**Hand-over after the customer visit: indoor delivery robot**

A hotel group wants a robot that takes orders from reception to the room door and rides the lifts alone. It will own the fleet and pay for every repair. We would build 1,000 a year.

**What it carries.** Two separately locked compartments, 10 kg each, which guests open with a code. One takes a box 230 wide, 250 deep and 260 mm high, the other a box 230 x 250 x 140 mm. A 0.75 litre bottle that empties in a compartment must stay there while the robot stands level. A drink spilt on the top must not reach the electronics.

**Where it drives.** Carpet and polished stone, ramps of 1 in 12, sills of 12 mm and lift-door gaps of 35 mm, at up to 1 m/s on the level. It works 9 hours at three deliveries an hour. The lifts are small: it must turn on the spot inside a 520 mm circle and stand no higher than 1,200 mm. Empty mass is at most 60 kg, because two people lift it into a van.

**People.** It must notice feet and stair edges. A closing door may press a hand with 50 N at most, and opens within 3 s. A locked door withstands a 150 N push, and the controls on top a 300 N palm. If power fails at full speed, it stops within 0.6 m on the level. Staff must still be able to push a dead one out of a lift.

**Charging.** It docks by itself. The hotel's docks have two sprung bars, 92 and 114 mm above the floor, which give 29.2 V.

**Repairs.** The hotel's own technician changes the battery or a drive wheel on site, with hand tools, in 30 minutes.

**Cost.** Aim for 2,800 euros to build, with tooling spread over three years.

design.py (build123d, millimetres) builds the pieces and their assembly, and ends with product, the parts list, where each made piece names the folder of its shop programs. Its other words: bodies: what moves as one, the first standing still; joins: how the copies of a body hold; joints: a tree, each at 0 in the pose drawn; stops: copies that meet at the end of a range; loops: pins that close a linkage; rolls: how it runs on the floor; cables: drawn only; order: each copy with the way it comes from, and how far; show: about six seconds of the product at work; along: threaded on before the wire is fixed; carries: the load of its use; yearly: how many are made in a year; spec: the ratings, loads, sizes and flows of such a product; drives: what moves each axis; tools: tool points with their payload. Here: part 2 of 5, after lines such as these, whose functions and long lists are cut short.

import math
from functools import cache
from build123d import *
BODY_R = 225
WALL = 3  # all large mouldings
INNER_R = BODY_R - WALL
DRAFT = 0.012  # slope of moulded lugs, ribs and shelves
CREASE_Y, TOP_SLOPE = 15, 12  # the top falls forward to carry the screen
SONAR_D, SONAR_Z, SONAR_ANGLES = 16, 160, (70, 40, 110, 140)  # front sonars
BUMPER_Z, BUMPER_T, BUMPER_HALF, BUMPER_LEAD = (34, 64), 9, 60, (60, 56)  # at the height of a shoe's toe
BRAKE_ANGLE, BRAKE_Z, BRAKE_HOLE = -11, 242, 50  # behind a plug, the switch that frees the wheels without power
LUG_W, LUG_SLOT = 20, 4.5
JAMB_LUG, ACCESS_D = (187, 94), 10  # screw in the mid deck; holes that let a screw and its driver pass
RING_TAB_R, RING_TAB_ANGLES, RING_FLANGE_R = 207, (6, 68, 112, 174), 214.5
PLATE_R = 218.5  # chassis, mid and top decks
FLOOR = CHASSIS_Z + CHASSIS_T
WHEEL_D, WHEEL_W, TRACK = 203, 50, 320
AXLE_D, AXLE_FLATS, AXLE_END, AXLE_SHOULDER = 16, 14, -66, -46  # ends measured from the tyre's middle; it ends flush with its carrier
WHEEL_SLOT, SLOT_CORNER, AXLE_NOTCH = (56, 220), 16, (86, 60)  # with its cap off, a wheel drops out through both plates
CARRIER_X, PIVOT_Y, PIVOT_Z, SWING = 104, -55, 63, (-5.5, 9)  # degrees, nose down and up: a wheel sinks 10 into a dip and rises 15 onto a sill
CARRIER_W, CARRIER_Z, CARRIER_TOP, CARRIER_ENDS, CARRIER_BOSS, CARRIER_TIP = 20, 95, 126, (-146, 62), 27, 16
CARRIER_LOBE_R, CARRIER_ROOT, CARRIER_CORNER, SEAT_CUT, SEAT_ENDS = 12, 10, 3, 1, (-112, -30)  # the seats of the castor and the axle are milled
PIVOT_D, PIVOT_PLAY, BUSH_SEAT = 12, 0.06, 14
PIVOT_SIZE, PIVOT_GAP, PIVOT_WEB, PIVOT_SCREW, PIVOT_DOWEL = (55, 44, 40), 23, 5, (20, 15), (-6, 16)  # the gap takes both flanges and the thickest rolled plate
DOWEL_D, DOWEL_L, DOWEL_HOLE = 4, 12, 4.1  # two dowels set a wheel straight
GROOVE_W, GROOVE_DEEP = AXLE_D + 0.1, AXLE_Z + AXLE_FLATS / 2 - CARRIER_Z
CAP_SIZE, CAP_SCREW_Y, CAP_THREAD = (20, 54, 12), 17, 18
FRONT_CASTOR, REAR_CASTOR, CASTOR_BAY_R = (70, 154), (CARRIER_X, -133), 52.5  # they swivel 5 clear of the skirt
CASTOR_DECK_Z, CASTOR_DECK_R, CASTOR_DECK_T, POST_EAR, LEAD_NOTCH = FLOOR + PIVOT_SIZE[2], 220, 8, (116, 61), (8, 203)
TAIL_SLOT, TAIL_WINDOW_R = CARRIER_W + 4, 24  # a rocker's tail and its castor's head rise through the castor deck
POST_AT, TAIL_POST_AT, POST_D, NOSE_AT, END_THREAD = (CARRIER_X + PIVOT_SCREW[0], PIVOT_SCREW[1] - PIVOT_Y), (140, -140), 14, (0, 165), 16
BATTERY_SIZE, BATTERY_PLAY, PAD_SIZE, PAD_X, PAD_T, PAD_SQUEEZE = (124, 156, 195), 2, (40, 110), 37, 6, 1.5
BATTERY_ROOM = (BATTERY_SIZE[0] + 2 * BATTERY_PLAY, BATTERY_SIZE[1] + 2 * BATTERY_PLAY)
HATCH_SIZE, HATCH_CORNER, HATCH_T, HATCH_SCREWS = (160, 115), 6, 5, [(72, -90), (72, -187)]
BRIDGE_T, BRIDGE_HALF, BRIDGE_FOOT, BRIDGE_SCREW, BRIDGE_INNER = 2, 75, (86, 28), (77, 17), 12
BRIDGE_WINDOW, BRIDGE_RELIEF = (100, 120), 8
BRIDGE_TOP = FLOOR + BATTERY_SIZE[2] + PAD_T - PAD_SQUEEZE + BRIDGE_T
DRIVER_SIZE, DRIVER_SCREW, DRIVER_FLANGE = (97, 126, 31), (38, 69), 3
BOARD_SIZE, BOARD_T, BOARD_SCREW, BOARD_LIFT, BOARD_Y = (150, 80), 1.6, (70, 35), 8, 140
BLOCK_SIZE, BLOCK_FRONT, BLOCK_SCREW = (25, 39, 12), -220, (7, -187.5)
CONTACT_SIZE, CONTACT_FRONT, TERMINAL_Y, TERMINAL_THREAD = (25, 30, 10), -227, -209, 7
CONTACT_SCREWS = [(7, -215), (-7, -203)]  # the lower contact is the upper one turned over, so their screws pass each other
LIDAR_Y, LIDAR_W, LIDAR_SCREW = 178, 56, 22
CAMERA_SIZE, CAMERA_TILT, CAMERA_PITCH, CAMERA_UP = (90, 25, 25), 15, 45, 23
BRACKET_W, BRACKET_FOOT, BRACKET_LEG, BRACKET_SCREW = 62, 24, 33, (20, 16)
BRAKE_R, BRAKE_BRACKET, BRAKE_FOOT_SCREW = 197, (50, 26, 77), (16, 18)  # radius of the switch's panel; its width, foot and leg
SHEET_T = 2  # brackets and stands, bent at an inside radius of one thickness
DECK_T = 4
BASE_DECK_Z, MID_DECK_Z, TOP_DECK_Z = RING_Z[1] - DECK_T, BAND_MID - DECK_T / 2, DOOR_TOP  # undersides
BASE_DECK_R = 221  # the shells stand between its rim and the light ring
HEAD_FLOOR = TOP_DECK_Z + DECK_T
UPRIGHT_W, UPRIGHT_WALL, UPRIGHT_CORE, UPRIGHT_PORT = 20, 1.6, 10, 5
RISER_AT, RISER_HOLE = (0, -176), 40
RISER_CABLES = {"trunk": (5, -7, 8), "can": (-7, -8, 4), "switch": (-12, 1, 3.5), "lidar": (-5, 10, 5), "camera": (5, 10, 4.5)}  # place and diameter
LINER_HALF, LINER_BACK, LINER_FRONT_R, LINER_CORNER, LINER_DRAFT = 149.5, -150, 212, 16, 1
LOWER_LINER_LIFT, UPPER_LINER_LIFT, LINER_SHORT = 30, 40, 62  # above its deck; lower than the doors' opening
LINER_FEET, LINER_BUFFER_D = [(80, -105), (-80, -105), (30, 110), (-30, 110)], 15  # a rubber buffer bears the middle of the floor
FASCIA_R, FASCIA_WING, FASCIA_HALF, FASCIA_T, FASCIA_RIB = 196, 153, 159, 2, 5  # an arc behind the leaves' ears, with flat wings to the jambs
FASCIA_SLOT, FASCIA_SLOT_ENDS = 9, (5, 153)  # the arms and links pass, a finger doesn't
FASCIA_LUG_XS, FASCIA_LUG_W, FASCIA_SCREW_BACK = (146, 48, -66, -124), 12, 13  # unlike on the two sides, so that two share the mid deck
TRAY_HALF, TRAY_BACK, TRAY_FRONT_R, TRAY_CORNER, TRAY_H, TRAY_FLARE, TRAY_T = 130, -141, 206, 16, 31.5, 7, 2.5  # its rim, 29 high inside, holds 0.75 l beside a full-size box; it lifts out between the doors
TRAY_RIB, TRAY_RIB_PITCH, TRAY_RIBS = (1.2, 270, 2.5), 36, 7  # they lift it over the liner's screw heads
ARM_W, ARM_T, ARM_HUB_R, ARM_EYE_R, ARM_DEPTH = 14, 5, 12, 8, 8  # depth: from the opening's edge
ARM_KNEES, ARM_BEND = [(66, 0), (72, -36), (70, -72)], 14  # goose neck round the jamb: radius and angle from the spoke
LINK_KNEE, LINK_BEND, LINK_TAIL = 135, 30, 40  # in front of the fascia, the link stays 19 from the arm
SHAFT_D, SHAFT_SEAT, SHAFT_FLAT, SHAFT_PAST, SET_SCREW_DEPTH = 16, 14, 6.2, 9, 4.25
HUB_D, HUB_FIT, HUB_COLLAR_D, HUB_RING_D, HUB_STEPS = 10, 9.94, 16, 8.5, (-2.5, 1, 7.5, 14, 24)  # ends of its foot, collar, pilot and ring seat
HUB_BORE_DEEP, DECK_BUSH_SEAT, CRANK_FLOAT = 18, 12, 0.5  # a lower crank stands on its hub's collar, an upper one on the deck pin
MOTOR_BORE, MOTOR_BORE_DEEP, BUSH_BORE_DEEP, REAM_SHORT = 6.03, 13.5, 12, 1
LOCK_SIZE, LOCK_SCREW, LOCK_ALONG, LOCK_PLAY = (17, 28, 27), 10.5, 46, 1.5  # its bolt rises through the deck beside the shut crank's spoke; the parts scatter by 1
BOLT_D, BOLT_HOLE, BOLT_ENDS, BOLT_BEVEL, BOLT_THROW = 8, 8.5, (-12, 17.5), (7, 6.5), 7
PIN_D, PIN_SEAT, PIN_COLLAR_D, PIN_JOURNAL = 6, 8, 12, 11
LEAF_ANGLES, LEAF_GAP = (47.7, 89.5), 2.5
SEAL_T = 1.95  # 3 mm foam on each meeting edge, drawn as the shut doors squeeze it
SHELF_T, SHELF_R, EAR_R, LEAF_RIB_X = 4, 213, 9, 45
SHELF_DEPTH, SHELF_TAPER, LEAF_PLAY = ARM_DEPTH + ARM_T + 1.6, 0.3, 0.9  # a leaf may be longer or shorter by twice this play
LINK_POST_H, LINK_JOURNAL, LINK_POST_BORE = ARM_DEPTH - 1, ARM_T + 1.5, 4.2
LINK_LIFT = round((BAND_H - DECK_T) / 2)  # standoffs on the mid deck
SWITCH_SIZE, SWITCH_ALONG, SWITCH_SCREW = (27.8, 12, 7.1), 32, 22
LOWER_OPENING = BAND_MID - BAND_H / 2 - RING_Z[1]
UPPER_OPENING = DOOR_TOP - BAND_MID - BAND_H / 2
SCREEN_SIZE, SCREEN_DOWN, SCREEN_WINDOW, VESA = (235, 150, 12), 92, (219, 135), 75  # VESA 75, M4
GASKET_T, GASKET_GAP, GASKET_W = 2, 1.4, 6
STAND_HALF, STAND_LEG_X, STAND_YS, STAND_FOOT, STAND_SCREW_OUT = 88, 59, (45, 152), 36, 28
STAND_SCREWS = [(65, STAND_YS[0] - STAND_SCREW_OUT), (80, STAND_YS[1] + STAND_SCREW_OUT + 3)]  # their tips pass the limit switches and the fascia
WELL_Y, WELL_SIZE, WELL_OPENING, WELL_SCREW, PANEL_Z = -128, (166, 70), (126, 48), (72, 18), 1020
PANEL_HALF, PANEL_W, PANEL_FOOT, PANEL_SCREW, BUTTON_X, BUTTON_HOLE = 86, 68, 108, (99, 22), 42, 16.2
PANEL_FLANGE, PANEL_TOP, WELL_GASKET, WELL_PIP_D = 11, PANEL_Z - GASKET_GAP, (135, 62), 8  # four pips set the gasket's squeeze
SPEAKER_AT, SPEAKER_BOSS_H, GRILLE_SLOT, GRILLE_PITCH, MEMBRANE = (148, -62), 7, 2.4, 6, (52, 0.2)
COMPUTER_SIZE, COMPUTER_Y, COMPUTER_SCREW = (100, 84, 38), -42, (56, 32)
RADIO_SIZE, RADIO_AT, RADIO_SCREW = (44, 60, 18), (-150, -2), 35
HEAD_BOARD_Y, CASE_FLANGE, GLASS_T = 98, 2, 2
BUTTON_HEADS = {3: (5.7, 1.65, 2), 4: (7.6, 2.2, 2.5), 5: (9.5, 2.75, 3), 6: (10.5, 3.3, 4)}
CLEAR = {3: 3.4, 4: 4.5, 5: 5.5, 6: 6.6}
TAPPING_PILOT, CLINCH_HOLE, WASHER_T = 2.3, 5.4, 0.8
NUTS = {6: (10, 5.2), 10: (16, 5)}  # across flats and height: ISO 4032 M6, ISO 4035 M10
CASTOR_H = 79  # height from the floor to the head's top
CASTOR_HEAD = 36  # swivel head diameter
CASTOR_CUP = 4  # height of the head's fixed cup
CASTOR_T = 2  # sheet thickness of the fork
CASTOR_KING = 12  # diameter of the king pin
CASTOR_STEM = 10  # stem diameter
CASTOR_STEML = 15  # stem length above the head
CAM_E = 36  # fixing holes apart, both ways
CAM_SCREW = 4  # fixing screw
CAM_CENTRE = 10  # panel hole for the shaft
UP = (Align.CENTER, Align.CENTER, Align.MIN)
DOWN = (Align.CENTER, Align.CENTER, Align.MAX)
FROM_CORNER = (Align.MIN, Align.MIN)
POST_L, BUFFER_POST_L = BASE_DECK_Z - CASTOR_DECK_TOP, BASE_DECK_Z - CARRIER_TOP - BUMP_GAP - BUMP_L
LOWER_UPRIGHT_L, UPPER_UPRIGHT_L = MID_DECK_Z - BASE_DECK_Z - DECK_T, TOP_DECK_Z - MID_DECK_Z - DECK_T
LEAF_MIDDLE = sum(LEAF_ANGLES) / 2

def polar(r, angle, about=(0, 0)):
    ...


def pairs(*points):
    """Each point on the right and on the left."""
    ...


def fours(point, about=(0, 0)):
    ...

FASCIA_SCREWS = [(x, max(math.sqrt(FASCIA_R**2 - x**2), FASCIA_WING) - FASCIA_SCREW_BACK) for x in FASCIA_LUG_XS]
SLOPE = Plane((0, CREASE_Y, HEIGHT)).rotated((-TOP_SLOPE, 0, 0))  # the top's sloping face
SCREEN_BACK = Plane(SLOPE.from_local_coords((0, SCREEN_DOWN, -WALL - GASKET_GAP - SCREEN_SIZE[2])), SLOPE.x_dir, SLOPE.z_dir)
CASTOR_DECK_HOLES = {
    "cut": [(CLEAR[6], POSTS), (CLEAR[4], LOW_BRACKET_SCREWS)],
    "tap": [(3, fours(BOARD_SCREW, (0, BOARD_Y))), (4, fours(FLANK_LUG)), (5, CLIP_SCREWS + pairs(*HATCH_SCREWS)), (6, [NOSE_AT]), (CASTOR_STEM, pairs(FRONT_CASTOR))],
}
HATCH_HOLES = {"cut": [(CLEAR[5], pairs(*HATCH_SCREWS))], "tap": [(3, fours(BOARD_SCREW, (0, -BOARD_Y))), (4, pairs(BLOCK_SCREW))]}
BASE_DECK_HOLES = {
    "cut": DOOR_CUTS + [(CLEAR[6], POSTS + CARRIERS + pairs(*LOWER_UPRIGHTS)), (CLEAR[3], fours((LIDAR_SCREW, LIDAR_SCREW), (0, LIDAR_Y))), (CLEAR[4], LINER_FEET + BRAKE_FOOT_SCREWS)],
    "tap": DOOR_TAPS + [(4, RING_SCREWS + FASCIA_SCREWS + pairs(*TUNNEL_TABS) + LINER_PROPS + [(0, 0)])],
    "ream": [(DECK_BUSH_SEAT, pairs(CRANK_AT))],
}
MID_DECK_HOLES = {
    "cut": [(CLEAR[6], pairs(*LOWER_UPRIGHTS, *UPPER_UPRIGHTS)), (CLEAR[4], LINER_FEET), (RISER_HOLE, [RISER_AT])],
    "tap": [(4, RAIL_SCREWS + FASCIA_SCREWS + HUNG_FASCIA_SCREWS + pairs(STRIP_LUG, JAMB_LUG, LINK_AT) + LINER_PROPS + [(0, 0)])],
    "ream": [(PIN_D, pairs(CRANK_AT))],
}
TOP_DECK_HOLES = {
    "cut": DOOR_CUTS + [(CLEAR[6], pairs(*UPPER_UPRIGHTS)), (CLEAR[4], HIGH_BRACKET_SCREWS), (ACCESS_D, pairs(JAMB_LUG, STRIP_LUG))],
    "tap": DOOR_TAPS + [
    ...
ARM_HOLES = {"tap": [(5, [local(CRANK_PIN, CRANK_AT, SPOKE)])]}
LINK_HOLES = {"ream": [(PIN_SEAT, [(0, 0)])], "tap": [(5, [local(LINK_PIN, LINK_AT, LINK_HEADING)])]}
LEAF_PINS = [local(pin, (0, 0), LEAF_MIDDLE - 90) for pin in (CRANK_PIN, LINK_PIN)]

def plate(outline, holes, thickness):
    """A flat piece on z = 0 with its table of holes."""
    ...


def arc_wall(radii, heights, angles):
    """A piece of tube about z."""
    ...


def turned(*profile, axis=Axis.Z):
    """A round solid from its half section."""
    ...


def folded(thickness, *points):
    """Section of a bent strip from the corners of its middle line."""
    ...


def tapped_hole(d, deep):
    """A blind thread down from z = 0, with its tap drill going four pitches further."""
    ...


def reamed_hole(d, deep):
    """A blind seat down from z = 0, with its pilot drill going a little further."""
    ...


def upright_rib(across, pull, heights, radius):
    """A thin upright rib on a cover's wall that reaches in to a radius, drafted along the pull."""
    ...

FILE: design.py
@cache
def make_castor_deck():
    """A horseshoe round the battery, the wheels and the rockers, open to the rear, and notched in front for the bumper's lead."""
    inner, outer, end, edge = (TRACK - WHEEL_SLOT[0]) / 2, (TRACK + WHEEL_SLOT[0]) / 2, WHEEL_SLOT[1] / 2, BATTERY_ROOM[1] / 2
    ear, tail = [POST_EAR, (inner, POST_EAR[1]), (inner, end), (outer, end)], POST_EAR[0] - TAIL_SLOT
    half = [(POST_EAR[0], edge), *ear, *[(x, -y) for x, y in ear[::-1]], (POST_EAR[0], REAR_CASTOR[1]), (tail, REAR_CASTOR[1]), (tail, -edge)]
    with BuildSketch() as window:
        Polygon(*half[::-1], *[(-x, y) for x, y in half], align=None)
        fillet(window.vertices().filter_by(lambda v: abs(v.Y) < edge + 1), 6)
        fillet(window.vertices().filter_by(lambda v: abs(abs(v.Y) - end) < 1), SLOT_CORNER)
        with Locations(*pairs(REAR_CASTOR)):
            Circle(TAIL_WINDOW_R)
    with BuildSketch() as outline:
        Circle(CASTOR_DECK_R)
        add(window.sketch, mode=Mode.SUBTRACT)
        Rectangle(BATTERY_ROOM[0], BODY_R, align=(Align.CENTER, Align.MAX), mode=Mode.SUBTRACT)
        fillet(outline.vertices().filter_by(lambda v: abs(abs(v.X) - BATTERY_ROOM[0] / 2) < 0.1), 4)
        with Locations((BUMPER_LEAD[0], LEAD_NOTCH[1])):
            RectangleRounded(LEAD_NOTCH[0], 30, 3, align=(Align.CENTER, Align.MIN), mode=Mode.SUBTRACT)
    return plate(outline.sketch, CASTOR_DECK_HOLES, CASTOR_DECK_T)


@cache
def make_battery_hatch():
    """It closes the castor deck behind the battery, and comes off with the power board and the charging contacts on it."""
    with BuildSketch() as outline:
        with Locations((0, -BATTERY_ROOM[1] / 2)):
            RectangleRounded(*HATCH_SIZE, HATCH_CORNER, align=(Align.CENTER, Align.MAX))
    return plate(outline.sketch, HATCH_HOLES, HATCH_T)


def tapped_rod(d, length):
    with BuildPart() as rod:
        Cylinder(d / 2, length, align=UP)
        chamfer(rod.edges().filter_by(GeomType.CIRCLE), 0.5)
        with Locations(Location((0, 0, length)), Location((0, 0, 0), (180, 0, 0))):
            add(tapped_hole(6, END_THREAD), mode=Mode.SUBTRACT)
    return rod.part


@cache
def make_base_post():
    return tapped_rod(POST_D, POST_L)


@cache
def make_buffer_post():
    return tapped_rod(POST_D, BUFFER_POST_L)


@cache
def carrier_blank():
    """The rocker's outline, as it is cut from the plate. y and z are the robot's own."""
    (tail, nose), boss, lobe = CARRIER_ENDS, CARRIER_BOSS, CARRIER_LOBE_R
    heel, sole, tail_top = CASTOR_H - SEAT_CUT, CARRIER_Z - SEAT_CUT, CASTOR_H + CARRIER_TIP
    with BuildPart() as blank:
        with BuildSketch(Plane.YZ) as side:
            Polygon((tail, heel), (PIVOT_Y - lobe, heel), (PIVOT_Y - lobe, PIVOT_Z), (PIVOT_Y + lobe, PIVOT_Z), (PIVOT_Y + lobe, sole), (nose, sole), (nose, CARRIER_Z + CARRIER_TIP),
                    (boss, CARRIER_TOP), (-boss, CARRIER_TOP), (2 * REAR_CASTOR[1] - tail, tail_top), (tail, tail_top), align=None)
            fillet(side.vertices().filter_by(lambda v: abs(v.X - PIVOT_Y) < lobe + 1 and v.Y > PIVOT_Z + 1), CARRIER_ROOT)
            fillet(side.vertices().filter_by(lambda v: not tail + 1 < v.X < nose - 1 and v.Y > tail_top - 0.5), CARRIER_CORNER)
            with Locations((PIVOT_Y, PIVOT_Z)):
                Circle(lobe)
        extrude(amount=CARRIER_W / 2, both=True)
    return blank.part


@cache
def make_wheel_carrier():
    """A rocker: the hub's axle under its boss, the pivot in its lobe, the rear castor under its tail."""
    with BuildPart() as carrier:
        add(carrier_blank())
        for y, z, toward in zip(SEAT_ENDS, (CASTOR_H, CARRIER_Z), (Align.MAX, Align.MIN)):
            with Locations((0, y, z)):
                Box(2 * CARRIER_W, BODY_R, 2 * SEAT_CUT, align=(Align.CENTER, toward, Align.MAX), mode=Mode.SUBTRACT)
        with Locations((0, 0, CARRIER_Z)):
            Box(2 * CARRIER_W, GROOVE_W, GROOVE_DEEP, align=UP, mode=Mode.SUBTRACT)  # takes the hub's axle, 16 with 14 over the flats
        with Locations(*[Location((0, y, CARRIER_Z), (180, 0, 0)) for y in (CAP_SCREW_Y, -CAP_SCREW_Y)]):
            add(tapped_hole(6, CAP_THREAD), mode=Mode.SUBTRACT)
        with Locations(*[Location((side * CARRIER_W / 2, PIVOT_Y, PIVOT_Z), (0, side * 90, 0)) for side in (1, -1)]):
            CounterSinkHole(BUSH_SEAT / 2, BUSH_SEAT / 2 + 0.5, CARRIER_W / 2, 90)  # H7 for the flanged bushes
        with Locations((0, REAR_CASTOR[1], CASTOR_H)):
            Cylinder(CASTOR_STEM / 2, CARRIER_TIP, align=UP, mode=Mode.SUBTRACT)  # M10
    return carrier.part


PIVOT_UP, PIVOT_CHEEK = PIVOT_Z - FLOOR, (PIVOT_SIZE[0] + PIVOT_GAP) / 4  # the pin's height in its block, and the middle of a cheek


@cache
def make_pivot_block():
    """A fork on the chassis, which also spaces the castor deck under the rear post. The pin's seats are reamed in line, and a set screw holds the pin."""
    with BuildPart() as block:
        Box(*PIVOT_SIZE, align=UP)
        with Locations((0, 0, PIVOT_WEB)):
            Box(PIVOT_GAP, 2 * PIVOT_SIZE[1], PIVOT_SIZE[2], align=UP, mode=Mode.SUBTRACT)
        with Locations(*[Location((x, 0, PIVOT_UP), (0, math.copysign(90, x), 0)) for x in (PIVOT_SIZE[0] / 2, -PIVOT_SIZE[0] / 2)]):
            CounterSinkHole(PIVOT_D / 2, PIVOT_D / 2 + 0.5, PIVOT_SIZE[0] / 2, 90)
        with Locations(*fours(PIVOT_SCREW)):
            Hole(CLEAR[6] / 2)
        with Locations(PIVOT_DOWEL, (PIVOT_DOWEL[0], -PIVOT_DOWEL[1])):
            Hole(DOWEL_HOLE / 2)
        with Locations((PIVOT_CHEEK, 0, PIVOT_UP)):
            Cylinder(4 / 2, PIVOT_SIZE[2], align=UP, mode=Mode.SUBTRACT)  # M4
    return block.part


@cache
def make_axle_cap():
    with BuildPart() as cap:
        Box(*CAP_SIZE, align=DOWN)
        with Locations((0, CAP_SCREW_Y), (0, -CAP_SCREW_Y)):
            Hole(CLEAR[6] / 2)
    return cap.part


@cache
def tube(outside, bore, length):
    with BuildPart() as part:
        Cylinder(outside / 2, length, align=UP)
        Hole(bore / 2)
    return part.part


@cache
def make_battery_bridge():
    """Half the bridge that guides the battery and holds it down with a pad; the wheel driver on top ties the halves. The origin is under the foot."""
    t, top = BRIDGE_T, BRIDGE_TOP - FLOOR - BRIDGE_T / 2
    side = (BATTERY_ROOM[0] + t) / 2
    with BuildPart() as bridge:
        with BuildSketch(Plane.XZ):
            add(folded(t, (BRIDGE_INNER, top), (side, top), (side, t / 2), (BRIDGE_FOOT[0], t / 2)))
        extrude(amount=BRIDGE_HALF, both=True)
        with BuildSketch(Plane.YZ):
            with Locations((0, top / 2)):  # the wheel's cable swings in the window
                RectangleRounded(*BRIDGE_WINDOW, 10)
            with Locations(*pairs((BRIDGE_FOOT[1] + BRIDGE_HALF / 2, 0))):  # the foot stands clear of the pivot block
                RectangleRounded(BRIDGE_HALF, 2 * BRIDGE_RELIEF, 2)
        extrude(amount=2 * BRIDGE_FOOT[0], mode=Mode.SUBTRACT)
        with BuildSketch():
            with Locations(*fours(BRIDGE_SCREW)):
                Circle(CLEAR[5] / 2)
            with Locations(*fours(DRIVER_SCREW)):
                Circle(CLINCH_HOLE / 2)
        extrude(amount=top + t, mode=Mode.SUBTRACT)
    return bridge.part


@cache
def make_battery_pad():
    with BuildPart() as pad:
        with BuildSketch():
            RectangleRounded(*PAD_SIZE, 8)
        extrude(amount=PAD_T)
    return pad.part


BLOCK_HOLES = {"cut": [(CLEAR[4], pairs(BLOCK_SCREW)), (TAPPING_PILOT, pairs(*CONTACT_SCREWS))]}


@cache
def make_contact_block():
    """It lies on the battery hatch and insulates the contacts, one on top of it and one beneath."""
    with BuildSketch() as outline:
        with Locations((0, BLOCK_FRONT)):
            Rectangle(*BLOCK_SIZE[:2], align=(Align.CENTER, Align.MIN))
    return plate(outline.sketch, BLOCK_HOLES, BLOCK_SIZE[2])


@cache
def make_charging_contact():
    """A brass bar that stands out of the skirt for the dock's sprung bars; its cable is screwed straight onto its end."""
    with BuildPart() as contact:
        with BuildSketch(Plane.YZ):
            with Locations((CONTACT_FRONT, 0)):
                RectangleRounded(*CONTACT_SIZE[1:], 1.5, align=(Align.MIN, Align.CENTER))
        extrude(amount=CONTACT_SIZE[0] / 2, both=True)
        with Locations(*CONTACT_SCREWS):
            Hole(3.2 / 2)
        with Locations(Location((CONTACT_SIZE[0] / 2, TERMINAL_Y, 0), (0, 90, 0))):
            add(tapped_hole(3, TERMINAL_THREAD), mode=Mode.SUBTRACT)
    return contact.part


BRACKET_FACE = Plane((0, 0, SHEET_T / 2), (1, 0, 0), (0, math.cos(math.radians(CAMERA_TILT)), -math.sin(math.radians(CAMERA_TILT))))  # middle of its leg


@cache
def make_camera_bracket():
    """The foot points to -y and the leg leans to +y, with the camera on its front."""
    with BuildPart() as bracket:
        with BuildSketch(Plane.YZ):
            add(folded(SHEET_T, (-BRACKET_FOOT, SHEET_T / 2), (0, SHEET_T / 2), polar(BRACKET_LEG, 90 - CAMERA_TILT, (0, SHEET_T / 2))))
        extrude(amount=BRACKET_W / 2, both=True)
        with Locations(*pairs((BRACKET_SCREW[0], -BRACKET_SCREW[1]))):
            Hole(CLINCH_HOLE / 2)
        with BuildSketch(BRACKET_FACE):
            with Locations(*pairs((CAMERA_PITCH / 2, -CAMERA_UP))):
                Circle(CLEAR[3] / 2)
        extrude(amount=SHEET_T, both=True, mode=Mode.SUBTRACT)
    return bracket.part


BRAKE_PANEL = Plane((0, 0, BASE_DECK_Z - BRAKE_Z), (1, 0, 0), (0, 1, 0))  # the switch's seat on its bracket


@cache
def make_brake_bracket():
    """The foot points to -y and hangs under the base deck; the leg is the brake switch's panel, with its face on y = 0."""
    wide, foot, leg = BRAKE_BRACKET
    with BuildPart() as bracket:
        with BuildSketch(Plane.YZ):
            add(folded(SHEET_T, (-foot, SHEET_T / 2), (-SHEET_T / 2, SHEET_T / 2), (-SHEET_T / 2, leg)))
        extrude(amount=wide / 2, both=True)
        with Locations(*pairs((BRAKE_FOOT_SCREW[0], -BRAKE_FOOT_SCREW[1]))):
            Hole(CLINCH_HOLE / 2)
        with BuildSketch(BRAKE_PANEL):
            Circle(CAM_CENTRE / 2)
            with GridLocations(CAM_E, CAM_E, 2, 2):
                Circle(CLEAR[CAM_SCREW] / 2)
        extrude(amount=-SHEET_T, mode=Mode.SUBTRACT)
    return bracket.part


def bare_board():
    with BuildSketch() as outline:
        RectangleRounded(*BOARD_SIZE, 3)
    return plate(outline.sketch, {"cut": [(3.2, fours(BOARD_SCREW))]}, BOARD_T)


@cache
def make_power_board():
    return bare_board()


@cache
def make_door_board():
    return bare_board()


# ---------------------------------------------------------------- Frame and bays
def deck(radius, holes):
    with BuildSketch() as outline:
        Circle(radius)
    return plate(outline.sketch, holes, DECK_T)


@cache
def make_base_deck():
    return deck(BASE_DECK_R, BASE_DECK_HOLES)


@cache
def make_mid_deck():
    return deck(PLATE_R, MID_DECK_HOLES)


@cache
def make_top_deck():
    return deck(PLATE_R, TOP_DECK_HOLES)


@cache
def upright_section():
    """20 x 20 extrusion: a square tube with a screw port on two webs."""
    with BuildSketch() as section:
        RectangleRounded(UPRIGHT_W, UPRIGHT_W, 2)
        RectangleRounded(UPRIGHT_W - 2 * UPRIGHT_WALL, UPRIGHT_W - 2 * UPRIGHT_WALL, 0.8, mode=Mode.SUBTRACT)
        Rectangle(UPRIGHT_W - UPRIGHT_WALL, 2.4)
        Circle(UPRIGHT_CORE / 2)
        Circle(UPRIGHT_PORT / 2, mode=Mode.SUBTRACT)
    return section.sketch


def upright(length):
    with BuildPart() as part:
        extrude(upright_section(), amount=length)
        with Locations((0, 0, 0), (0, 0, length - END_THREAD)):
            Cylinder(6 / 2, END_THREAD, align=UP, mode=Mode.SUBTRACT)  # M6
    return part.part


@cache
def make_lower_upright():
    return upright(LOWER_UPRIGHT_L)


@cache
def make_upper_upright():
    return upright(UPPER_UPRIGHT_L)


@cache
def liner_form(opening, wall=0):
    """A bay's box with a level floor on z = 0. It leaves its mould along a line that rises by the draft."""
    slope, back, front = math.tan(math.radians(LINER_DRAFT)), LINER_BACK + wall, LINER_FRONT_R + 30 + wall
    sides = [(LINER_HALF - wall + slope * (y + LINER_BACK), y) for y in (back - 20, front)]
    low, high = [opening - LINER_SHORT - wall + 2 * slope * (y - LINER_FRONT_R) for y in (back, front)]
    with BuildPart() as form:
        with BuildSketch():
            Polygon(*sides, *[(-x, y) for x, y in sides[::-1]], align=None)
        extrude(amount=opening)
        with BuildSketch(Plane.YZ):  # the back stands square to that line
            Polygon((back - slope * wall, wall), (front, wall), (front, high), (back - slope * low, low), align=None)
        extrude(amount=BODY_R, both=True, mode=Mode.INTERSECT)
        fillet(form.edges().filter_by(lambda e: abs(e.tangent_at().Y) > 0.9), LINER_CORNER - wall)
        fillet(form.faces().sort_by(Axis.Y)[0].edges(), LINER_CORNER - 4 - wall)
    return form.part


def liner_moulding(opening):
    with BuildPart() as box:
        add(liner_form(opening))
        Cylinder(LINER_FRONT_R, 2 * opening, rotation=(0, 0, -90), mode=Mode.INTERSECT)
        add(liner_form(opening, WALL), mode=Mode.SUBTRACT)
    return box.part


def liner(opening):
    with BuildPart() as box:
        add(liner_moulding(opening))
        with Locations(*LINER_FEET):
            Cylinder(CLEAR[4] / 2, 3 * WALL, mode=Mode.SUBTRACT)
        with Locations(*[(x, y, opening / 2) for x, y in LINER_FEET]):  # the screws' driver passes the roof; the holes stay as vents
            Cylinder(ACCESS_D / 2, opening, align=UP, mode=Mode.SUBTRACT)
    return box.part


@cache
def make_lower_liner():
    return liner(LOWER_OPENING)


@cache
def make_upper_liner():
    return liner(UPPER_OPENING)


def fascia_plan(back=0):
    """All that lies behind a fascia's face, or behind a face so far further back."""
    with BuildSketch() as plan:
        Circle(FASCIA_R - back)
        Rectangle(2 * BODY_R, 2 * (FASCIA_WING - back))
    return plan.sketch


def fascia(height, sill):
    """It stands on a deck and closes the gap to the bay's floor; turned over, it hangs under one and closes the gap to a bay's roof.
    The opening's edge lies a sill's height from that deck. It leaves its core toward +y."""
    rear, (start, end) = FASCIA_WING - FASCIA_T - FASCIA_RIB, FASCIA_SLOT_ENDS
    fall = DRAFT * (FASCIA_R - rear)
    with BuildPart() as strip:
        with BuildSketch(Plane.YZ):  # a rib stiffens the free edge
            Polygon((rear, height - FASCIA_T + fall), (FASCIA_R, height - FASCIA_T), (FASCIA_R, height), (rear, height - fall), align=None)
        extrude(amount=FASCIA_HALF - FASCIA_T / 2, both=True)
        extrude(fascia_plan(FASCIA_T + FASCIA_RIB), amount=height, mode=Mode.SUBTRACT)
        with BuildSketch():  # and one each end
            with Locations(*pairs((FASCIA_HALF - FASCIA_T / 2, FASCIA_WING))):
                Trapezoid(FASCIA_T, FASCIA_T + FASCIA_RIB, 89, rotation=180, align=(Align.CENTER, Align.MIN))
        extrude(amount=height)
        with BuildSketch():
            with Locations((0, FASCIA_WING - FASCIA_T)):
                Rectangle(2 * FASCIA_HALF, BODY_R, align=(Align.CENTER, Align.MIN))
            add(fascia_plan(FASCIA_T), mode=Mode.SUBTRACT)
        extrude(amount=height)
        for screw in FASCIA_SCREWS:
            add(fascia_lug(screw))
        extrude(fascia_plan(), amount=height, mode=Mode.INTERSECT)
        with BuildSketch(Plane.XZ.offset(FASCIA_T - FASCIA_WING)):
            with Locations(*pairs(((start + end) / 2, sill + ARM_DEPTH + ARM_T / 2))):
                RectangleRounded(end - start, FASCIA_SLOT, 1)
        extrude(amount=-BODY_R, mode=Mode.SUBTRACT)
    return strip.part


def fascia_lug(screw):
    """A drafted lug from the fascia's wall back to a screw, with an open slot."""
    tip, root = -6, FASCIA_SCREW_BACK + 4
    with BuildPart() as part:
        with BuildSketch(Plane.YZ):
            Polygon((tip, (root - tip) * DRAFT), (root, 0), (root, WALL + root * DRAFT), (tip, WALL + tip * DRAFT), align=None)
        extrude(amount=FASCIA_LUG_W, both=True)
        with BuildSketch():
            with Locations((0, tip)):
                Trapezoid(FASCIA_LUG_W + 1, root - tip, 89, rotation=180, align=(Align.CENTER, Align.MAX))
                SlotOverall(LUG_SLOT - 2 * tip, LUG_SLOT, rotation=90, mode=Mode.SUBTRACT)
        extrude(amount=2 * WALL, mode=Mode.INTERSECT)
    return Pos(screw) * part.part


@cache
def make_deck_fascia():
    return fascia(LOWER_LINER_LIFT, 0)


@cache
def make_band_fascia():
    return fascia(UPPER_LINER_LIFT, LINK_LIFT)


def tray_form(wall=0):
    """The tray's closed outer body, or the room inside it."""
    inset = wall * math.tan(math.radians(45 - TRAY_FLARE / 2))
    with BuildPart() as form:
        with BuildSketch(Plane.XY.offset(TRAY_RIB[2] + wall)) as floor:
            with Locations((0, TRAY_BACK + inset)):
                Rectangle(2 * (TRAY_HALF - inset), 2 * BODY_R, align=(Align.CENTER, Align.MIN))
            Circle(TRAY_FRONT_R - inset, mode=Mode.INTERSECT)
            fillet(floor.vertices(), TRAY_CORNER - inset)
        extrude(amount=TRAY_H, taper=-TRAY_FLARE)
        fillet(form.faces().sort_by(Axis.Z)[0].edges(), 2 * TRAY_T - wall)
    return form.part


@cache
def make_bay_tray():
    with BuildPart() as tray:
        add(tray_form())
        add(tray_form(TRAY_T), mode=Mode.SUBTRACT)
        with GridLocations(TRAY_RIB_PITCH, 0, TRAY_RIBS, 1):
            Box(*TRAY_RIB, align=UP)
    return tray.part


# ---------------------------------------------------------------- Doors
def leaf_moulding(opening):
    """A door leaf about the body's axis, its middle toward +y and z = 0 at half its height. Turned over, it is the left one."""
    turn, edge = 90 - LEAF_MIDDLE, opening / 2
    shelf = edge - SHELF_DEPTH - SHELF_T / 2
    with BuildPart() as door:
        with BuildSketch():
            add(arc_wall((SHELF_R, INNER_R + 1), (-1, 0), (LEAF_ANGLES[0] + turn + 4.5, LEAF_ANGLES[1] + turn - 3)).faces().sort_by(Axis.Z)[-1])
            for x, y in LEAF_PINS:
                with Locations((x, y)):
                    Circle(EAR_R)
                    Polygon((-EAR_R, 0), (EAR_R, 0), (EAR_R + 2, 25), (-EAR_R - 2, 25), align=None)
            Circle(INNER_R + 1, mode=Mode.INTERSECT)
        extrude(amount=edge, both=True)
        with BuildSketch(Plane.YZ):  # two drafted shelves carry the pins
            with Locations((BODY_R, shelf), (BODY_R, -shelf)):
                Trapezoid(SHELF_T, 45, 90 - math.degrees(DRAFT), rotation=90, align=(Align.CENTER, Align.MIN))
        extrude(amount=BODY_R, both=True, mode=Mode.INTERSECT)
        add(arc_wall((INNER_R, BODY_R), (LEAF_GAP - edge, edge - LEAF_GAP), [a + turn for a in LEAF_ANGLES]))
        for x in (LEAF_RIB_X, -LEAF_RIB_X):
            add(upright_rib(x, 90, (-shelf, shelf), SHELF_R + 3))
    return door.part


def leaf(opening):
    with BuildPart() as door:
        add(leaf_moulding(opening))
        with Locations(*LEAF_PINS):
            Hole(PIN_SEAT / 2)
    return door.part


@cache
def make_lower_leaf():
    return leaf(LOWER_OPENING)


@cache
def make_upper_leaf():
    return leaf(UPPER_OPENING)


@cache
def make_door_arm():
    """Goose-neck arm of a crank, with a D hole for the shaft."""
    pin = ARM_HOLES["tap"][0][1][0]
    with BuildSketch() as outline:
        with BuildLine():
            FilletPolyline((0, 0), *[polar(*knee) for knee in ARM_KNEES], pin, radius=ARM_BEND)
        trace(line_width=ARM_W)
        Circle(ARM_HUB_R)
        with Locations(pin):
            Circle(ARM_EYE_R)
        with BuildSketch(mode=Mode.PRIVATE) as seat:
            Circle(SHAFT_SEAT / 2 + 0.05)
            split(bisect_by=Plane.YZ.offset(SHAFT_FLAT + 0.05), keep=Keep.BOTTOM)
        add(seat.sketch, mode=Mode.SUBTRACT)
    return plate(outline.sketch, ARM_HOLES, ARM_T)

@cache
def make_guide_link():
    """Each leaf has one at the top and one at the bottom. The tail of the one at the motor's deck passes over the limit switches."""
    pin = LINK_HOLES["tap"][0][1][0]
    with BuildSketch() as outline:
        with BuildLine():
            FilletPolyline((-LINK_TAIL, 0), (LINK_KNEE, 0), pin, radius=LINK_BEND)
        trace(line_width=ARM_W)
        Circle(ARM_HUB_R)
        with Locations((-LINK_TAIL, 0)):
            Circle(ARM_W / 2)
        with Locations(pin):
            Circle(ARM_EYE_R)
    return plate(outline.sketch, LINK_HOLES, ARM_T)


@cache
def make_link_post():
    """Clamped down by its screw and washer; the guide link's bush turns on its neck."""
    with BuildPart() as post:
        Cylinder(PIN_FIT / 2, LINK_POST_H + LINK_JOURNAL, align=UP)
        chamfer(post.edges().sort_by(Axis.Z)[-1], 0.3)
        Cylinder(PIN_COLLAR_D / 2, LINK_POST_H, align=UP)
        Hole(LINK_POST_BORE / 2)
    return post.part


LOWER_SHAFT_START, UPPER_SHAFT_START = HUB_STEPS[2], HUB_STEPS[2] + CRANK_FLOAT


def door_shaft(opening, start):
    """z = 0 is the face of the motor's deck. The near end takes the clutch's hub and ring, the far end a bush."""
    seat, end = ARM_DEPTH + ARM_T, opening + SHAFT_PAST
    with BuildPart() as shaft:
        with Locations((0, 0, start)):
            Cylinder(SHAFT_SEAT / 2, end - start, align=UP)
        chamfer(shaft.edges().filter_by(GeomType.CIRCLE), 0.4)
        with Locations((SHAFT_FLAT, 0, 0)):
            Box(SHAFT_D, SHAFT_D, 2 * end + 2, align=(Align.MIN, Align.CENTER, Align.CENTER), mode=Mode.SUBTRACT)
        with Locations((0, 0, seat)):
            Cylinder(SHAFT_D / 2, opening - 2 * seat, align=UP)
        with Locations(Location((0, 0, start), (180, 0, 0))):
            add(reamed_hole(HUB_D, HUB_BORE_DEEP), mode=Mode.SUBTRACT)
        with Locations((0, 0, end)):
            add(reamed_hole(PIN_SEAT, BUSH_BORE_DEEP), mode=Mode.SUBTRACT)
    return shaft.part


@cache
def make_lower_door_shaft():
    return door_shaft(LOWER_OPENING, LOWER_SHAFT_START)


@cache
def make_upper_door_shaft():
    return door_shaft(UPPER_OPENING, UPPER_SHAFT_START)


@cache
def make_clutch_hub():
    """Set on the motor's flat. Its foot and collar run in the deck's bush; its ring drives the crank, and slips under a hand."""
    foot, collar, pilot, seat, tip = HUB_STEPS
    r, ring = HUB_FIT / 2, HUB_RING_D / 2
    with BuildPart() as hub:
        add(turned((0, foot), (r - 0.5, foot), (r, foot + 0.5), (r, collar), (HUB_COLLAR_D / 2, collar), (HUB_COLLAR_D / 2, pilot), (r, pilot),
                   (r, seat - 0.3), (r - 0.3, seat), (ring, seat), (ring, tip - 0.5), (ring - 0.5, tip), (0, tip)))
        with Locations(Location((0, 0, foot), (180, 0, 0))):
            add(reamed_hole(MOTOR_BORE, MOTOR_BORE_DEEP), mode=Mode.SUBTRACT)
        with BuildSketch(Plane.YZ):
            with Locations((0, SET_SCREW_DEPTH)):
                Circle(4 / 2)  # M4
        extrude(amount=-HUB_COLLAR_D, mode=Mode.SUBTRACT)
    return hub.part


PIN_FIT, PIN_PRESS = PIN_D - 0.06, PIN_D + 0.06


@cache
def make_deck_pin():
    """Pressed through the mid deck; the lower and the upper crank turn on its two ends."""
    with BuildPart() as pin:
        with Locations((0, 0, -DECK_T - PIN_JOURNAL)):
            Cylinder(PIN_FIT / 2, DECK_T + 2 * PIN_JOURNAL, align=UP)
        chamfer(pin.edges().filter_by(GeomType.CIRCLE), 0.5)
        Cylinder(PIN_PRESS / 2, DECK_T, align=DOWN)
        Cylinder(PIN_COLLAR_D / 2, 1, align=UP)
    return pin.part


# ---------------------------------------------------------------- Head
def stand_height(y):
    """Middle of the stand's sloping top above the deck."""
    middle = SCREEN_BACK.offset(-SHEET_T / 2).origin
    return middle.Z - HEAD_FLOOR - (y - middle.Y) * math.tan(math.radians(TOP_SLOPE))


@cache
def make_screen_stand():
    (rear, front), foot = STAND_YS, SHEET_T / 2
    with BuildPart() as stand:
        with BuildSketch(Plane.YZ):
            add(folded(SHEET_T, (rear - STAND_FOOT, foot), (rear, foot), (rear, stand_height(rear)), (front, stand_height(front)), (front, foot), (front + STAND_FOOT + 3, foot)))
        extrude(amount=STAND_HALF, both=True)
        for y in STAND_YS:  # four legs leave the way free for cables
            with BuildSketch(Plane.XZ.offset(-y)):
                RectangleRounded(2 * STAND_LEG_X, 2 * (stand_height(y) - 14), 6)
            extrude(amount=SHEET_T, both=True, mode=Mode.SUBTRACT)
        Box(2 * STAND_LEG_X, 2 * BODY_R, 6 * SHEET_T, mode=Mode.SUBTRACT)
        with Locations(*pairs(*STAND_SCREWS)):
            Hole(CLEAR[4] / 2)
        with BuildSketch(Plane(SCREEN_BACK.origin - (0, 0, HEAD_FLOOR), SLOPE.x_dir, SLOPE.z_dir)):
            with GridLocations(VESA, VESA, 2, 2):
                Circle(CLEAR[4] / 2)
        extrude(amount=-2 * SHEET_T, mode=Mode.SUBTRACT)
    return stand.part


@cache
def make_screen_gasket():
    with BuildPart() as gasket:
        with BuildSketch():
            RectangleRounded(SCREEN_SIZE[0] - 1, SCREEN_SIZE[1] - 1, 6)
            RectangleRounded(SCREEN_SIZE[0] - 1 - 2 * GASKET_W, SCREEN_SIZE[1] - 1 - 2 * GASKET_W + 2, 3, mode=Mode.SUBTRACT)
        extrude(amount=GASKET_T)
    return gasket.part


@cache
def make_well_gasket():
    """It seals the head's well to the button panel, so that a spilt drink stays there."""
    with BuildPart() as gasket:
        with BuildSketch():
            RectangleRounded(*WELL_GASKET, 12)
            RectangleRounded(*WELL_OPENING, 10, mode=Mode.SUBTRACT)
        extrude(amount=GASKET_T)
    return gasket.part


@cache
def make_button_panel():
    """A bridge on the top deck that carries the power and release buttons and holds the head cover down."""
    foot, top = SHEET_T / 2, PANEL_TOP - HEAD_FLOOR - SHEET_T / 2
    with BuildPart() as panel:
        with BuildSketch(Plane.XZ):
            add(folded(SHEET_T, (-PANEL_FOOT, foot), (-PANEL_HALF, foot), (-PANEL_HALF, top), (PANEL_HALF, top), (PANEL_HALF, foot), (PANEL_FOOT, foot)))
        extrude(amount=PANEL_W / 2, both=True)
        with BuildSketch(Plane.YZ):  # flanges stiffen it against a hand that leans on it
            edge = PANEL_W / 2 + 2 * SHEET_T
            add(folded(SHEET_T, (-edge, top - PANEL_FLANGE), (-edge, top), (edge, top), (edge, top - PANEL_FLANGE)))
        extrude(amount=PANEL_HALF - 3 * SHEET_T, both=True)
        with Locations(*pairs((BUTTON_X, 0))):
            Hole(BUTTON_HOLE / 2)
        with Locations(*fours(PANEL_SCREW)):
            Hole(CLEAR[4] / 2)
        with Locations(*fours(WELL_SCREW)):
            Hole(CLINCH_HOLE / 2)
    return panel.part


# ---------------------------------------------------------------- Bought: the hub servo, its axis along x and its axle toward -x
HUB_GAP_R, HUB_DRUM_R, HUB_RIM_R, HUB_JOURNAL_R, HUB_BEARING_R = 68, 72, 76, 10, 21
HUB_BEARING_XS, HUB_BEARING_W = (-22, 8), 12  # two 6004-2RS


def hub_ring(r0, r1, x0, x1):
    return turned((x0, r0), (x1, r0), (x1, r1), (x0, r1), axis=Axis.X)


@cache
def make_hub_stator():
    with BuildPart() as stator:
        add(turned((AXLE_END, 4), (AXLE_END, AXLE_D / 2 - 0.6), (AXLE_END + 0.6, AXLE_D / 2), (AXLE_SHOULDER, AXLE_D / 2), (AXLE_SHOULDER, HUB_JOURNAL_R), (-10, HUB_JOURNAL_R),
                   (-10, 13), (-3, 13), (-3, 46), (-13, 46), (-13, 53), (13, 53), (13, 46), (1, 46), (1, 13), (8, 13), (8, HUB_JOURNAL_R), (19.5, HUB_JOURNAL_R), (19.5, 0), (-6, 0), (-6, 4), axis=Axis.X))
        with Locations((AXLE_SHOULDER, 0, AXLE_FLATS), (AXLE_SHOULDER, 0, -AXLE_FLATS)):
            Box(50, 20, AXLE_FLATS, align=(Align.MAX, Align.CENTER, Align.CENTER), mode=Mode.SUBTRACT)
        with BuildSketch(Plane.YZ):  # 27 laminated teeth
            with PolarLocations((52 + HUB_GAP_R) / 2, 27):
                Rectangle(HUB_GAP_R - 52, 7)
        extrude(amount=13, both=True)
    return stator.part


@cache
def make_hub_windings():
    with BuildPart() as windings:
        add(hub_ring(54, 65, -17, 17))
        add(make_hub_stator(), mode=Mode.SUBTRACT)
    return windings.part


@cache
def make_hub_encoder():
    return hub_ring(27, 43, -6, -3)


@cache
def make_hub_bearing():
    with BuildPart() as bearing:
        add(hub_ring(HUB_JOURNAL_R, HUB_BEARING_R - 0.03, 0, HUB_BEARING_W))
        for x in (0, HUB_BEARING_W - 0.6):  # the seals lie back from the rings
            add(hub_ring(13, 18, x, x + 0.6), mode=Mode.SUBTRACT)
    return bearing.part


@cache
def make_hub_drum():
    """A steel ring between the cover and the cap, which closes the magnets' flux."""
    return hub_ring(HUB_DRUM_R, HUB_RIM_R, -19, 20)


@cache
def make_hub_cap():
    return turned((20, HUB_RIM_R), (22, HUB_RIM_R), (24, HUB_RIM_R - 2), (24, 0), (21, 0), (21, 18), (20.1, 18), (20.1, HUB_BEARING_R), (8, HUB_BEARING_R),
                  (8, 25), (20, 27), axis=Axis.X)


@cache
def make_hub_magnets():
    with BuildPart() as magnets:
        add(hub_ring(HUB_GAP_R + 0.8, HUB_DRUM_R, -13, 13))
        with BuildSketch(Plane.YZ):  # 30 poles
            with PolarLocations(HUB_GAP_R + 1, 30):
                Rectangle(4, 1.2)
        extrude(amount=13, both=True, mode=Mode.SUBTRACT)
    return magnets.part


@cache
def make_hub_cover():
    with BuildPart() as cover:
        add(turned((-19, HUB_RIM_R), (-21.5, HUB_RIM_R), (-23, 60), (-25, 27), (-25, 10.5), (-23, 10.5), (-23, 18), (-22.1, 18), (-22.1, HUB_BEARING_R), (-10, HUB_BEARING_R),
                   (-10, 25), (-19, 27), axis=Axis.X))
        with BuildSketch(Plane.YZ.offset(-21)):  # heads of its six screws
            with PolarLocations(HUB_DRUM_R - 0.5, 6):
                Circle(3.5)
        extrude(amount=-3)
    return cover.part


@cache
def make_hub_tyre():
    with BuildPart() as tyre:
        with BuildSketch(Plane.XZ) as section:
            with Locations((-WHEEL_W / 2, HUB_RIM_R)):
                Rectangle(WHEEL_W, WHEEL_D / 2 - HUB_RIM_R, align=FROM_CORNER)
            fillet(section.vertices().group_by(Axis.Y)[-1], 11)
            with Locations(*[(x, WHEEL_D / 2) for x in (-12, -5, 5, 12)]):
                Rectangle(2, 5, mode=Mode.SUBTRACT)
        revolve(axis=Axis.X)
    return tyre.part


# ---------------------------------------------------------------- Bought: electrics and sensors
def rounded_box(size, corner):
    with BuildPart() as box:
        with BuildSketch():
            RectangleRounded(size[0], size[1], corner)
        extrude(amount=size[2])
    return box.part


BATTERY_PLUGS = {"power": (-42, -BATTERY_SIZE[1] / 2 + 4, 140), "switch": (-12, -BATTERY_SIZE[1] / 2 + 4, 165)}
DRIVER_PLUG_Z = 18
DRIVER_PLUGS = {"supply": (22, -DRIVER_SIZE[1] / 2 - 6), "can in": (-12, -DRIVER_SIZE[1] / 2 - 6), "can out": (22, DRIVER_SIZE[1] / 2 + 6),
                "right": (DRIVER_SIZE[0] / 2 + 4, 48), "left": (-DRIVER_SIZE[0] / 2 - 4, 48),
                "right phases": (DRIVER_SIZE[0] / 2 + 4, 22), "left phases": (-DRIVER_SIZE[0] / 2 - 4, 22)}
COMPUTER_PLUG_Z = 20
COMPUTER_PLUGS = {"lidar": (-22, -45), "low camera": (22, -45), "can": (27, 45), "supply": (-30, 45), "screen": (53, 18), "high camera": (53, 4), "right speaker": (53, -14),
                  "left speaker": (-53, -14), "radio": (-53, 18)}


@cache
def make_battery():
    with BuildPart() as pack:
        add(rounded_box(BATTERY_SIZE, 6))
        chamfer(pack.faces().filter_by(Axis.Z).edges(), 2)
        with Locations(*BATTERY_PLUGS.values()):  # sunk sockets
            Box(18, 12, 12, align=(Align.CENTER, Align.MAX, Align.CENTER), mode=Mode.SUBTRACT)
        with BuildSketch(Plane((0, -BATTERY_SIZE[1] / 2, 95))):  # handle
            RectangleRounded(84, 44, 10)
            RectangleRounded(76, 36, 6, mode=Mode.SUBTRACT)
        extrude(amount=16)
    return pack.part


@cache
def make_wheel_driver():
    with BuildPart() as driver:
        add(rounded_box((DRIVER_SIZE[0], DRIVER_SIZE[1] + 24, DRIVER_FLANGE), 4))
        add(rounded_box(DRIVER_SIZE, 3))
        with Locations((0, 0, DRIVER_SIZE[2])):
            with GridLocations(9, 0, 9, 1):
                Box(5, 2 * DRIVER_SIZE[1], 5, align=DOWN, mode=Mode.SUBTRACT)  # cooling fins
        for x, y in DRIVER_PLUGS.values():
            with Locations((x - math.copysign(4, x) * (abs(x) > 40), y - math.copysign(4, y) * (abs(x) < 40), DRIVER_PLUG_Z)):
                Box(*((8, 22) if abs(x) > 40 else (16, 8)), 11)
        with Locations(*fours(DRIVER_SCREW)):
            Hole(CLEAR[4] / 2)
    return driver.part


@cache
def make_computer():
    with BuildPart() as computer:
        add(rounded_box((COMPUTER_SIZE[0] + 24, COMPUTER_SIZE[1] - 6, CASE_FLANGE), 4))
        add(rounded_box(COMPUTER_SIZE, 4))
        with Locations((0, 0, COMPUTER_SIZE[2])):
            with GridLocations(7, 0, 13, 1):
                Box(4, 2 * COMPUTER_SIZE[1], 8, align=DOWN, mode=Mode.SUBTRACT)  # heat sink
            Cylinder(24, 8, align=DOWN)  # fan under its guard
        for x, y in COMPUTER_PLUGS.values():
            with Locations((x - math.copysign(3, x) * (abs(x) > 50), y - math.copysign(3, y) * (abs(x) < 50), COMPUTER_PLUG_Z)):
                Box(*((6, 11) if abs(x) > 50 else (14, 6)), 9)
        with Locations(*fours(COMPUTER_SCREW)):
            Hole(CLEAR[4] / 2)
    return computer.part


@cache
def make_radio():
    with BuildPart() as radio:
        add(rounded_box((16, RADIO_SIZE[1] + 20, CASE_FLANGE), 4))
        add(rounded_box(RADIO_SIZE, 3))
        with Locations((-12, 0, RADIO_SIZE[2])):
            with GridLocations(0, 20, 1, 3):
                Cone(4, 3, 36, align=UP)  # stub aerials
        with Locations((0, RADIO_SCREW), (0, -RADIO_SCREW)):
            Hole(CLEAR[3] / 2)
    return radio.part


@cache
def make_screen_case():
    with BuildPart() as case:
        add(rounded_box((*SCREEN_SIZE[:2], SCREEN_SIZE[2] - GLASS_T), 6))
        with GridLocations(VESA, VESA, 2, 2):
            Cylinder(2, 6, align=UP, mode=Mode.SUBTRACT)
    return case.part


@cache
def make_screen_glass():
    return rounded_box((*SCREEN_SIZE[:2], GLASS_T), 6)


@cache
def make_lidar():
    """Hangs from z = 0; it scans 44 below."""
    with BuildPart() as lidar:
        with BuildSketch():
            RectangleRounded(LIDAR_W, LIDAR_W, 5)
        extrude(amount=-30)
        add(turned((0, -30), (26, -30), (22, -55), (19, -58), (0, -58)))
        with Locations((0, -LIDAR_W / 2, -14)):
            Box(14, 10, 10)
        with Locations(*fours((LIDAR_SCREW, LIDAR_SCREW))):
            Cylinder(1.5, 6, align=DOWN, mode=Mode.SUBTRACT)
    return lidar.part


@cache
def make_depth_camera():
    """Its back lies on z = 0 and it looks along +z."""
    with BuildPart() as camera:
        add(rounded_box(CAMERA_SIZE, 9))
        with Locations(*[(x, 0, CAMERA_SIZE[2]) for x in (-32, -17, 12, 33)]):
            Cylinder(5, 1, align=DOWN, mode=Mode.SUBTRACT)  # colour lens, two infrared lenses and the projector
        with Locations(*pairs((CAMERA_PITCH / 2, 0))):
            Cylinder(1.5, 5, align=UP, mode=Mode.SUBTRACT)
    return camera.part


SONAR_L = 22


@cache
def make_sonar():
    """In its rubber sleeve; the flange bears inside the skirt at z = 0, and the bead snaps over the outside."""
    r = SONAR_D / 2
    return turned((0, 4.3), (r - 0.4, 4.3), (r + 0.6, 3.3), (r, 3.3), (r, 0), (r + 2.5, 0), (r + 2.5, -3), (r + 1, -3), (r + 1, -SONAR_L), (0, -SONAR_L))


@cache
def make_bumper():
    with BuildPart() as bumper:
        with BuildSketch(Plane.XZ.rotated((0, 0, 90 - BUMPER_HALF))) as section:
            with Locations((BODY_R, BUMPER_Z[0])):
                Rectangle(BUMPER_T, BUMPER_Z[1] - BUMPER_Z[0], align=FROM_CORNER)
            fillet(section.vertices().group_by(Axis.X)[-1], BUMPER_T - 3)
        revolve(axis=Axis.Z, revolution_arc=2 * BUMPER_HALF)
    return bumper.part


LED_R, LED_H = (RING_FLANGE_R + 0.5, RING_FLANGE_R + 5.5), 10


@cache
def make_led_strip():
    return arc_wall(LED_R, (-LED_H, 0), (-179, 180))


@cache
def make_limit_switch():
    """Flat inductive switch; it senses upward 5 from its nose at x = 0, and its lead leaves at the far end."""
    with BuildPart() as switch:
        Box(*SWITCH_SIZE, align=(Align.MIN, Align.CENTER, Align.MIN))
        chamfer(switch.edges().filter_by(Axis.Z), 0.8)
        with Locations((SWITCH_SCREW, 0)):
            Hole(3.2 / 2)
    return switch.part


@cache
def make_lock_case():
    """Its face lies on z = 0; the coil, the return spring and the contact that the thrown bolt closes are inside"""
    with BuildPart() as case:
        Box(*LOCK_SIZE, align=DOWN)
        fillet(case.edges().filter_by(Axis.Z), 2)
        Cylinder(BOLT_D / 2 + 0.05, BOLT_THROW - BOLT_ENDS[0], align=DOWN, mode=Mode.SUBTRACT)
        with Locations((0, LOCK_SCREW), (0, -LOCK_SCREW)):
            Cylinder(3 / 2, 6, align=DOWN, mode=Mode.SUBTRACT)
    return case.part


@cache
def make_lock_bolt():
    """Bevelled toward +x, where the closing crank presses it back."""
    (low, tip), (wide, fall), r = BOLT_ENDS, BOLT_BEVEL, BOLT_D / 2
    with BuildPart() as bolt:
        with Locations((0, 0, low)):
            Cylinder(r, tip - low, align=UP)
        with BuildSketch(Plane.XZ):
            Polygon((r - wide, tip), (r + wide, tip - 2 * fall), (r + wide, tip), align=None)
        extrude(amount=BOLT_D, both=True, mode=Mode.SUBTRACT)
    return bolt.part


# ---------------------------------------------------------------- Bought: small parts
@cache
def door_seal(opening):
    half = opening / 2 - LEAF_GAP
    return arc_wall((INNER_R, BODY_R), (-half, half), (LEAF_ANGLES[1], LEAF_ANGLES[1] + math.degrees(SEAL_T / BODY_R)))


@cache
def studded(d, height, stud=(4, DECK_T)):
    """A round buffer or stop on a threaded stud."""
    with BuildPart() as stop:
        Cylinder(d / 2, height, align=UP)
        fillet(stop.edges().sort_by(Axis.Z)[-1], 1)
        Cylinder(stud[0] / 2, stud[1], align=DOWN)
    return stop.part


@cache
def bush(bore, length, play=0):
    """Flanged polymer bush; the flange's underside is at z = 0. It is sold 0.09 over its H7 seat."""
    r, inner, flange = bore / 2, (bore + play) / 2, {6: 6, 10: 9, 12: 10}[bore]
    return turned((inner, 0.7), (r + 0.3, 1), (flange, 1), (flange, 0), (r + 1.045, 0), (r + 1.045, 1.8 - length), (r + 0.55, 1 - length), (inner, 1 - length))


@cache
def make_clutch_ring():
    """A split band of waved spring steel, drawn as the room that it fills"""
    inner, outer, wide = HUB_RING_D / 2 - 0.04, HUB_D / 2 + 0.04, HUB_STEPS[4] - HUB_STEPS[3]
    return turned((inner, 0), (outer, 0), (outer, wide - 1), (inner + 0.2, wide), (inner, wide))


@cache
def dowel(d, length):
    """ISO 2338."""
    with BuildPart() as pin:
        Cylinder(d / 2, length, align=UP)
        chamfer(pin.edges().filter_by(GeomType.CIRCLE), d / 10)
    return pin.part


@cache
def make_grille_membrane():
    with BuildPart() as membrane:
        Cylinder(MEMBRANE[0] / 2, MEMBRANE[1], align=DOWN)
    return membrane.part


@cache
def grommet(hole, bore):
    r, lip = hole / 2, hole / 2 + 2.5
    return turned((bore / 2, 2), (lip - 1, 2), (lip, 1), (lip, 0), (r, 0), (r, -DECK_T), (r + 0.7, -DECK_T), (r - 0.5, -DECK_T - 2), (bore / 2, -DECK_T - 2))


@cache
def make_riser_grommet():
    """Slit, so that cables go in with their plugs on; it grips each one and carries its weight."""
    with BuildPart() as part:
        add(grommet(RISER_HOLE, 0))
        for x, y, d in RISER_CABLES.values():
            with Locations((x, y)):
                Hole(d / 2)
    return part.part


def curved_disc(d, radii):
    """A round patch of a wall about z, facing +x."""
    with BuildPart() as disc:
        add(arc_wall(radii, (-d, d), (-15, 15)))
        Cylinder(d / 2, 4 * BODY_R, rotation=(0, 90, 0), mode=Mode.INTERSECT)
    return disc.part


@cache
def make_brake_plug():
    """A blanking grommet, drawn as it lies on the skirt's curve."""
    with BuildPart() as plug:
        add(curved_disc(BRAKE_HOLE + 6, (BODY_R, BODY_R + 1.5)))
        add(curved_disc(BRAKE_HOLE, (INNER_R, BODY_R)))
        add(curved_disc(BRAKE_HOLE + 1.4, (INNER_R - 1.5, INNER_R)))
        add(curved_disc(BRAKE_HOLE - 4, (INNER_R - 2, BODY_R)), mode=Mode.SUBTRACT)
    return plug.part


@cache
def nut(d):
    flats, high = NUTS[d]
    with BuildPart() as part:
        with BuildSketch():
            RegularPolygon(flats / 2, 6, major_radius=False)
            Circle(d / 2, mode=Mode.SUBTRACT)
        extrude(amount=high)
        add(turned((0, 0), (flats / 2, 0), (0.6 * flats, 0.06 * flats), (0.6 * flats, high - 0.06 * flats), (flats / 2, high), (0, high)), mode=Mode.INTERSECT)
    return part.part


@cache
def clinch_nut():
    """M4; its shank lies in the sheet below z = 0."""
    return turned((2, 2), (3.95, 2), (3.95, 0), (CLINCH_HOLE / 2, 0), (CLINCH_HOLE / 2, -0.9), (2, -0.9))


def with_socket(blank, top, key, deep):
    with BuildPart() as part:
        add(blank)
        with BuildSketch(Plane.XY.offset(top)):
            RegularPolygon(key / 2, 6, major_radius=False)
        extrude(amount=-deep, mode=Mode.SUBTRACT)
    return part.part


def shank(d, length):
    return (d / 2, 0.1 * d - length), (0.4 * d, -length), (0, -length)


@cache
def screw(d, length):
    """ISO 7380 button head."""
    head, high, key = BUTTON_HEADS[d]
    return with_socket(turned((0, high), (0.2 * head, high), (0.38 * head, 0.65 * high), (head / 2, 0.15 * high), (head / 2, 0), (d / 2, 0), *shank(d, length)), high, key, 0.6 * high)


@cache
def cap_screw(length):
    """ISO 4762 M6."""
    return with_socket(turned((0, 6), (4.5, 6), (5, 5.4), (5, 0), (3, 0), *shank(6, length)), 6, 5, 3.3)


@cache
def set_screw(d, length):
    return with_socket(turned((0, 0), (d / 2, 0), *shank(d, length)), 0, d / 2, 0.39 * length)


@cache
def tapping_screw(length):
    return with_socket(turned((0, 2.4), (1.8, 2.4), (2.75, 1.3), (2.75, 0), (1.45, 0), (1.45, 2.3 - length), (0.3, -length), (0, -length)), 2.4, 2, 1.2)


@cache
def shoulder_screw(shoulder):
    """Low head, 6 mm shoulder standing on z = 0, M5 x 5 below it."""
    r, top = PIN_D / 2 - 0.03, shoulder + 2.5
    return with_socket(turned((0, top), (4.6, top), (5, top - 0.4), (5, shoulder), (r, shoulder), (r, 0), (2.5, 0), *shank(5, ARM_T)), top, 3, 2)


@cache
def standoff(d, length, stud=0):
    """With a stud below, or tapped at both ends; the threads of a short one meet."""
    with BuildPart() as part:
        with BuildSketch():
            RegularPolygon({3: 5.5, 4: 7}[d] / 2, 6, major_radius=False)
        extrude(amount=length)
        with Locations((0, 0, length)):
            Cylinder(d / 2, 2 * d - 0.5, align=DOWN, mode=Mode.SUBTRACT)
        if stud:
            Cylinder(d / 2, stud, align=DOWN)
        else:
            Cylinder(d / 2, 2 * d - 0.5, align=UP, mode=Mode.SUBTRACT)
    return part.part


# ---------------------------------------------------------------- Bought: catalogue units
@cache
def make_castor_head():
    with BuildPart() as head:
        Cylinder(CASTOR_HEAD / 2, CASTOR_CUP, align=DOWN)
        fillet(head.edges().sort_by(Axis.Z)[-1], CASTOR_CUP * 0.5)
        Cylinder(CASTOR_KING / 2, CASTOR_CUP + CASTOR_T + 2.4, align=DOWN)
        with Locations((0, 0, -CASTOR_CUP - CASTOR_T - 0.4)):
            Cylinder(CASTOR_KING / 2 + 2.5, 2, align=DOWN)  # the king pin's riveted end, under the fork
        Cylinder(CASTOR_STEM / 2, CASTOR_STEML, align=UP)
        chamfer(head.edges().sort_by(Axis.Z)[-1], 1)
    return head.part
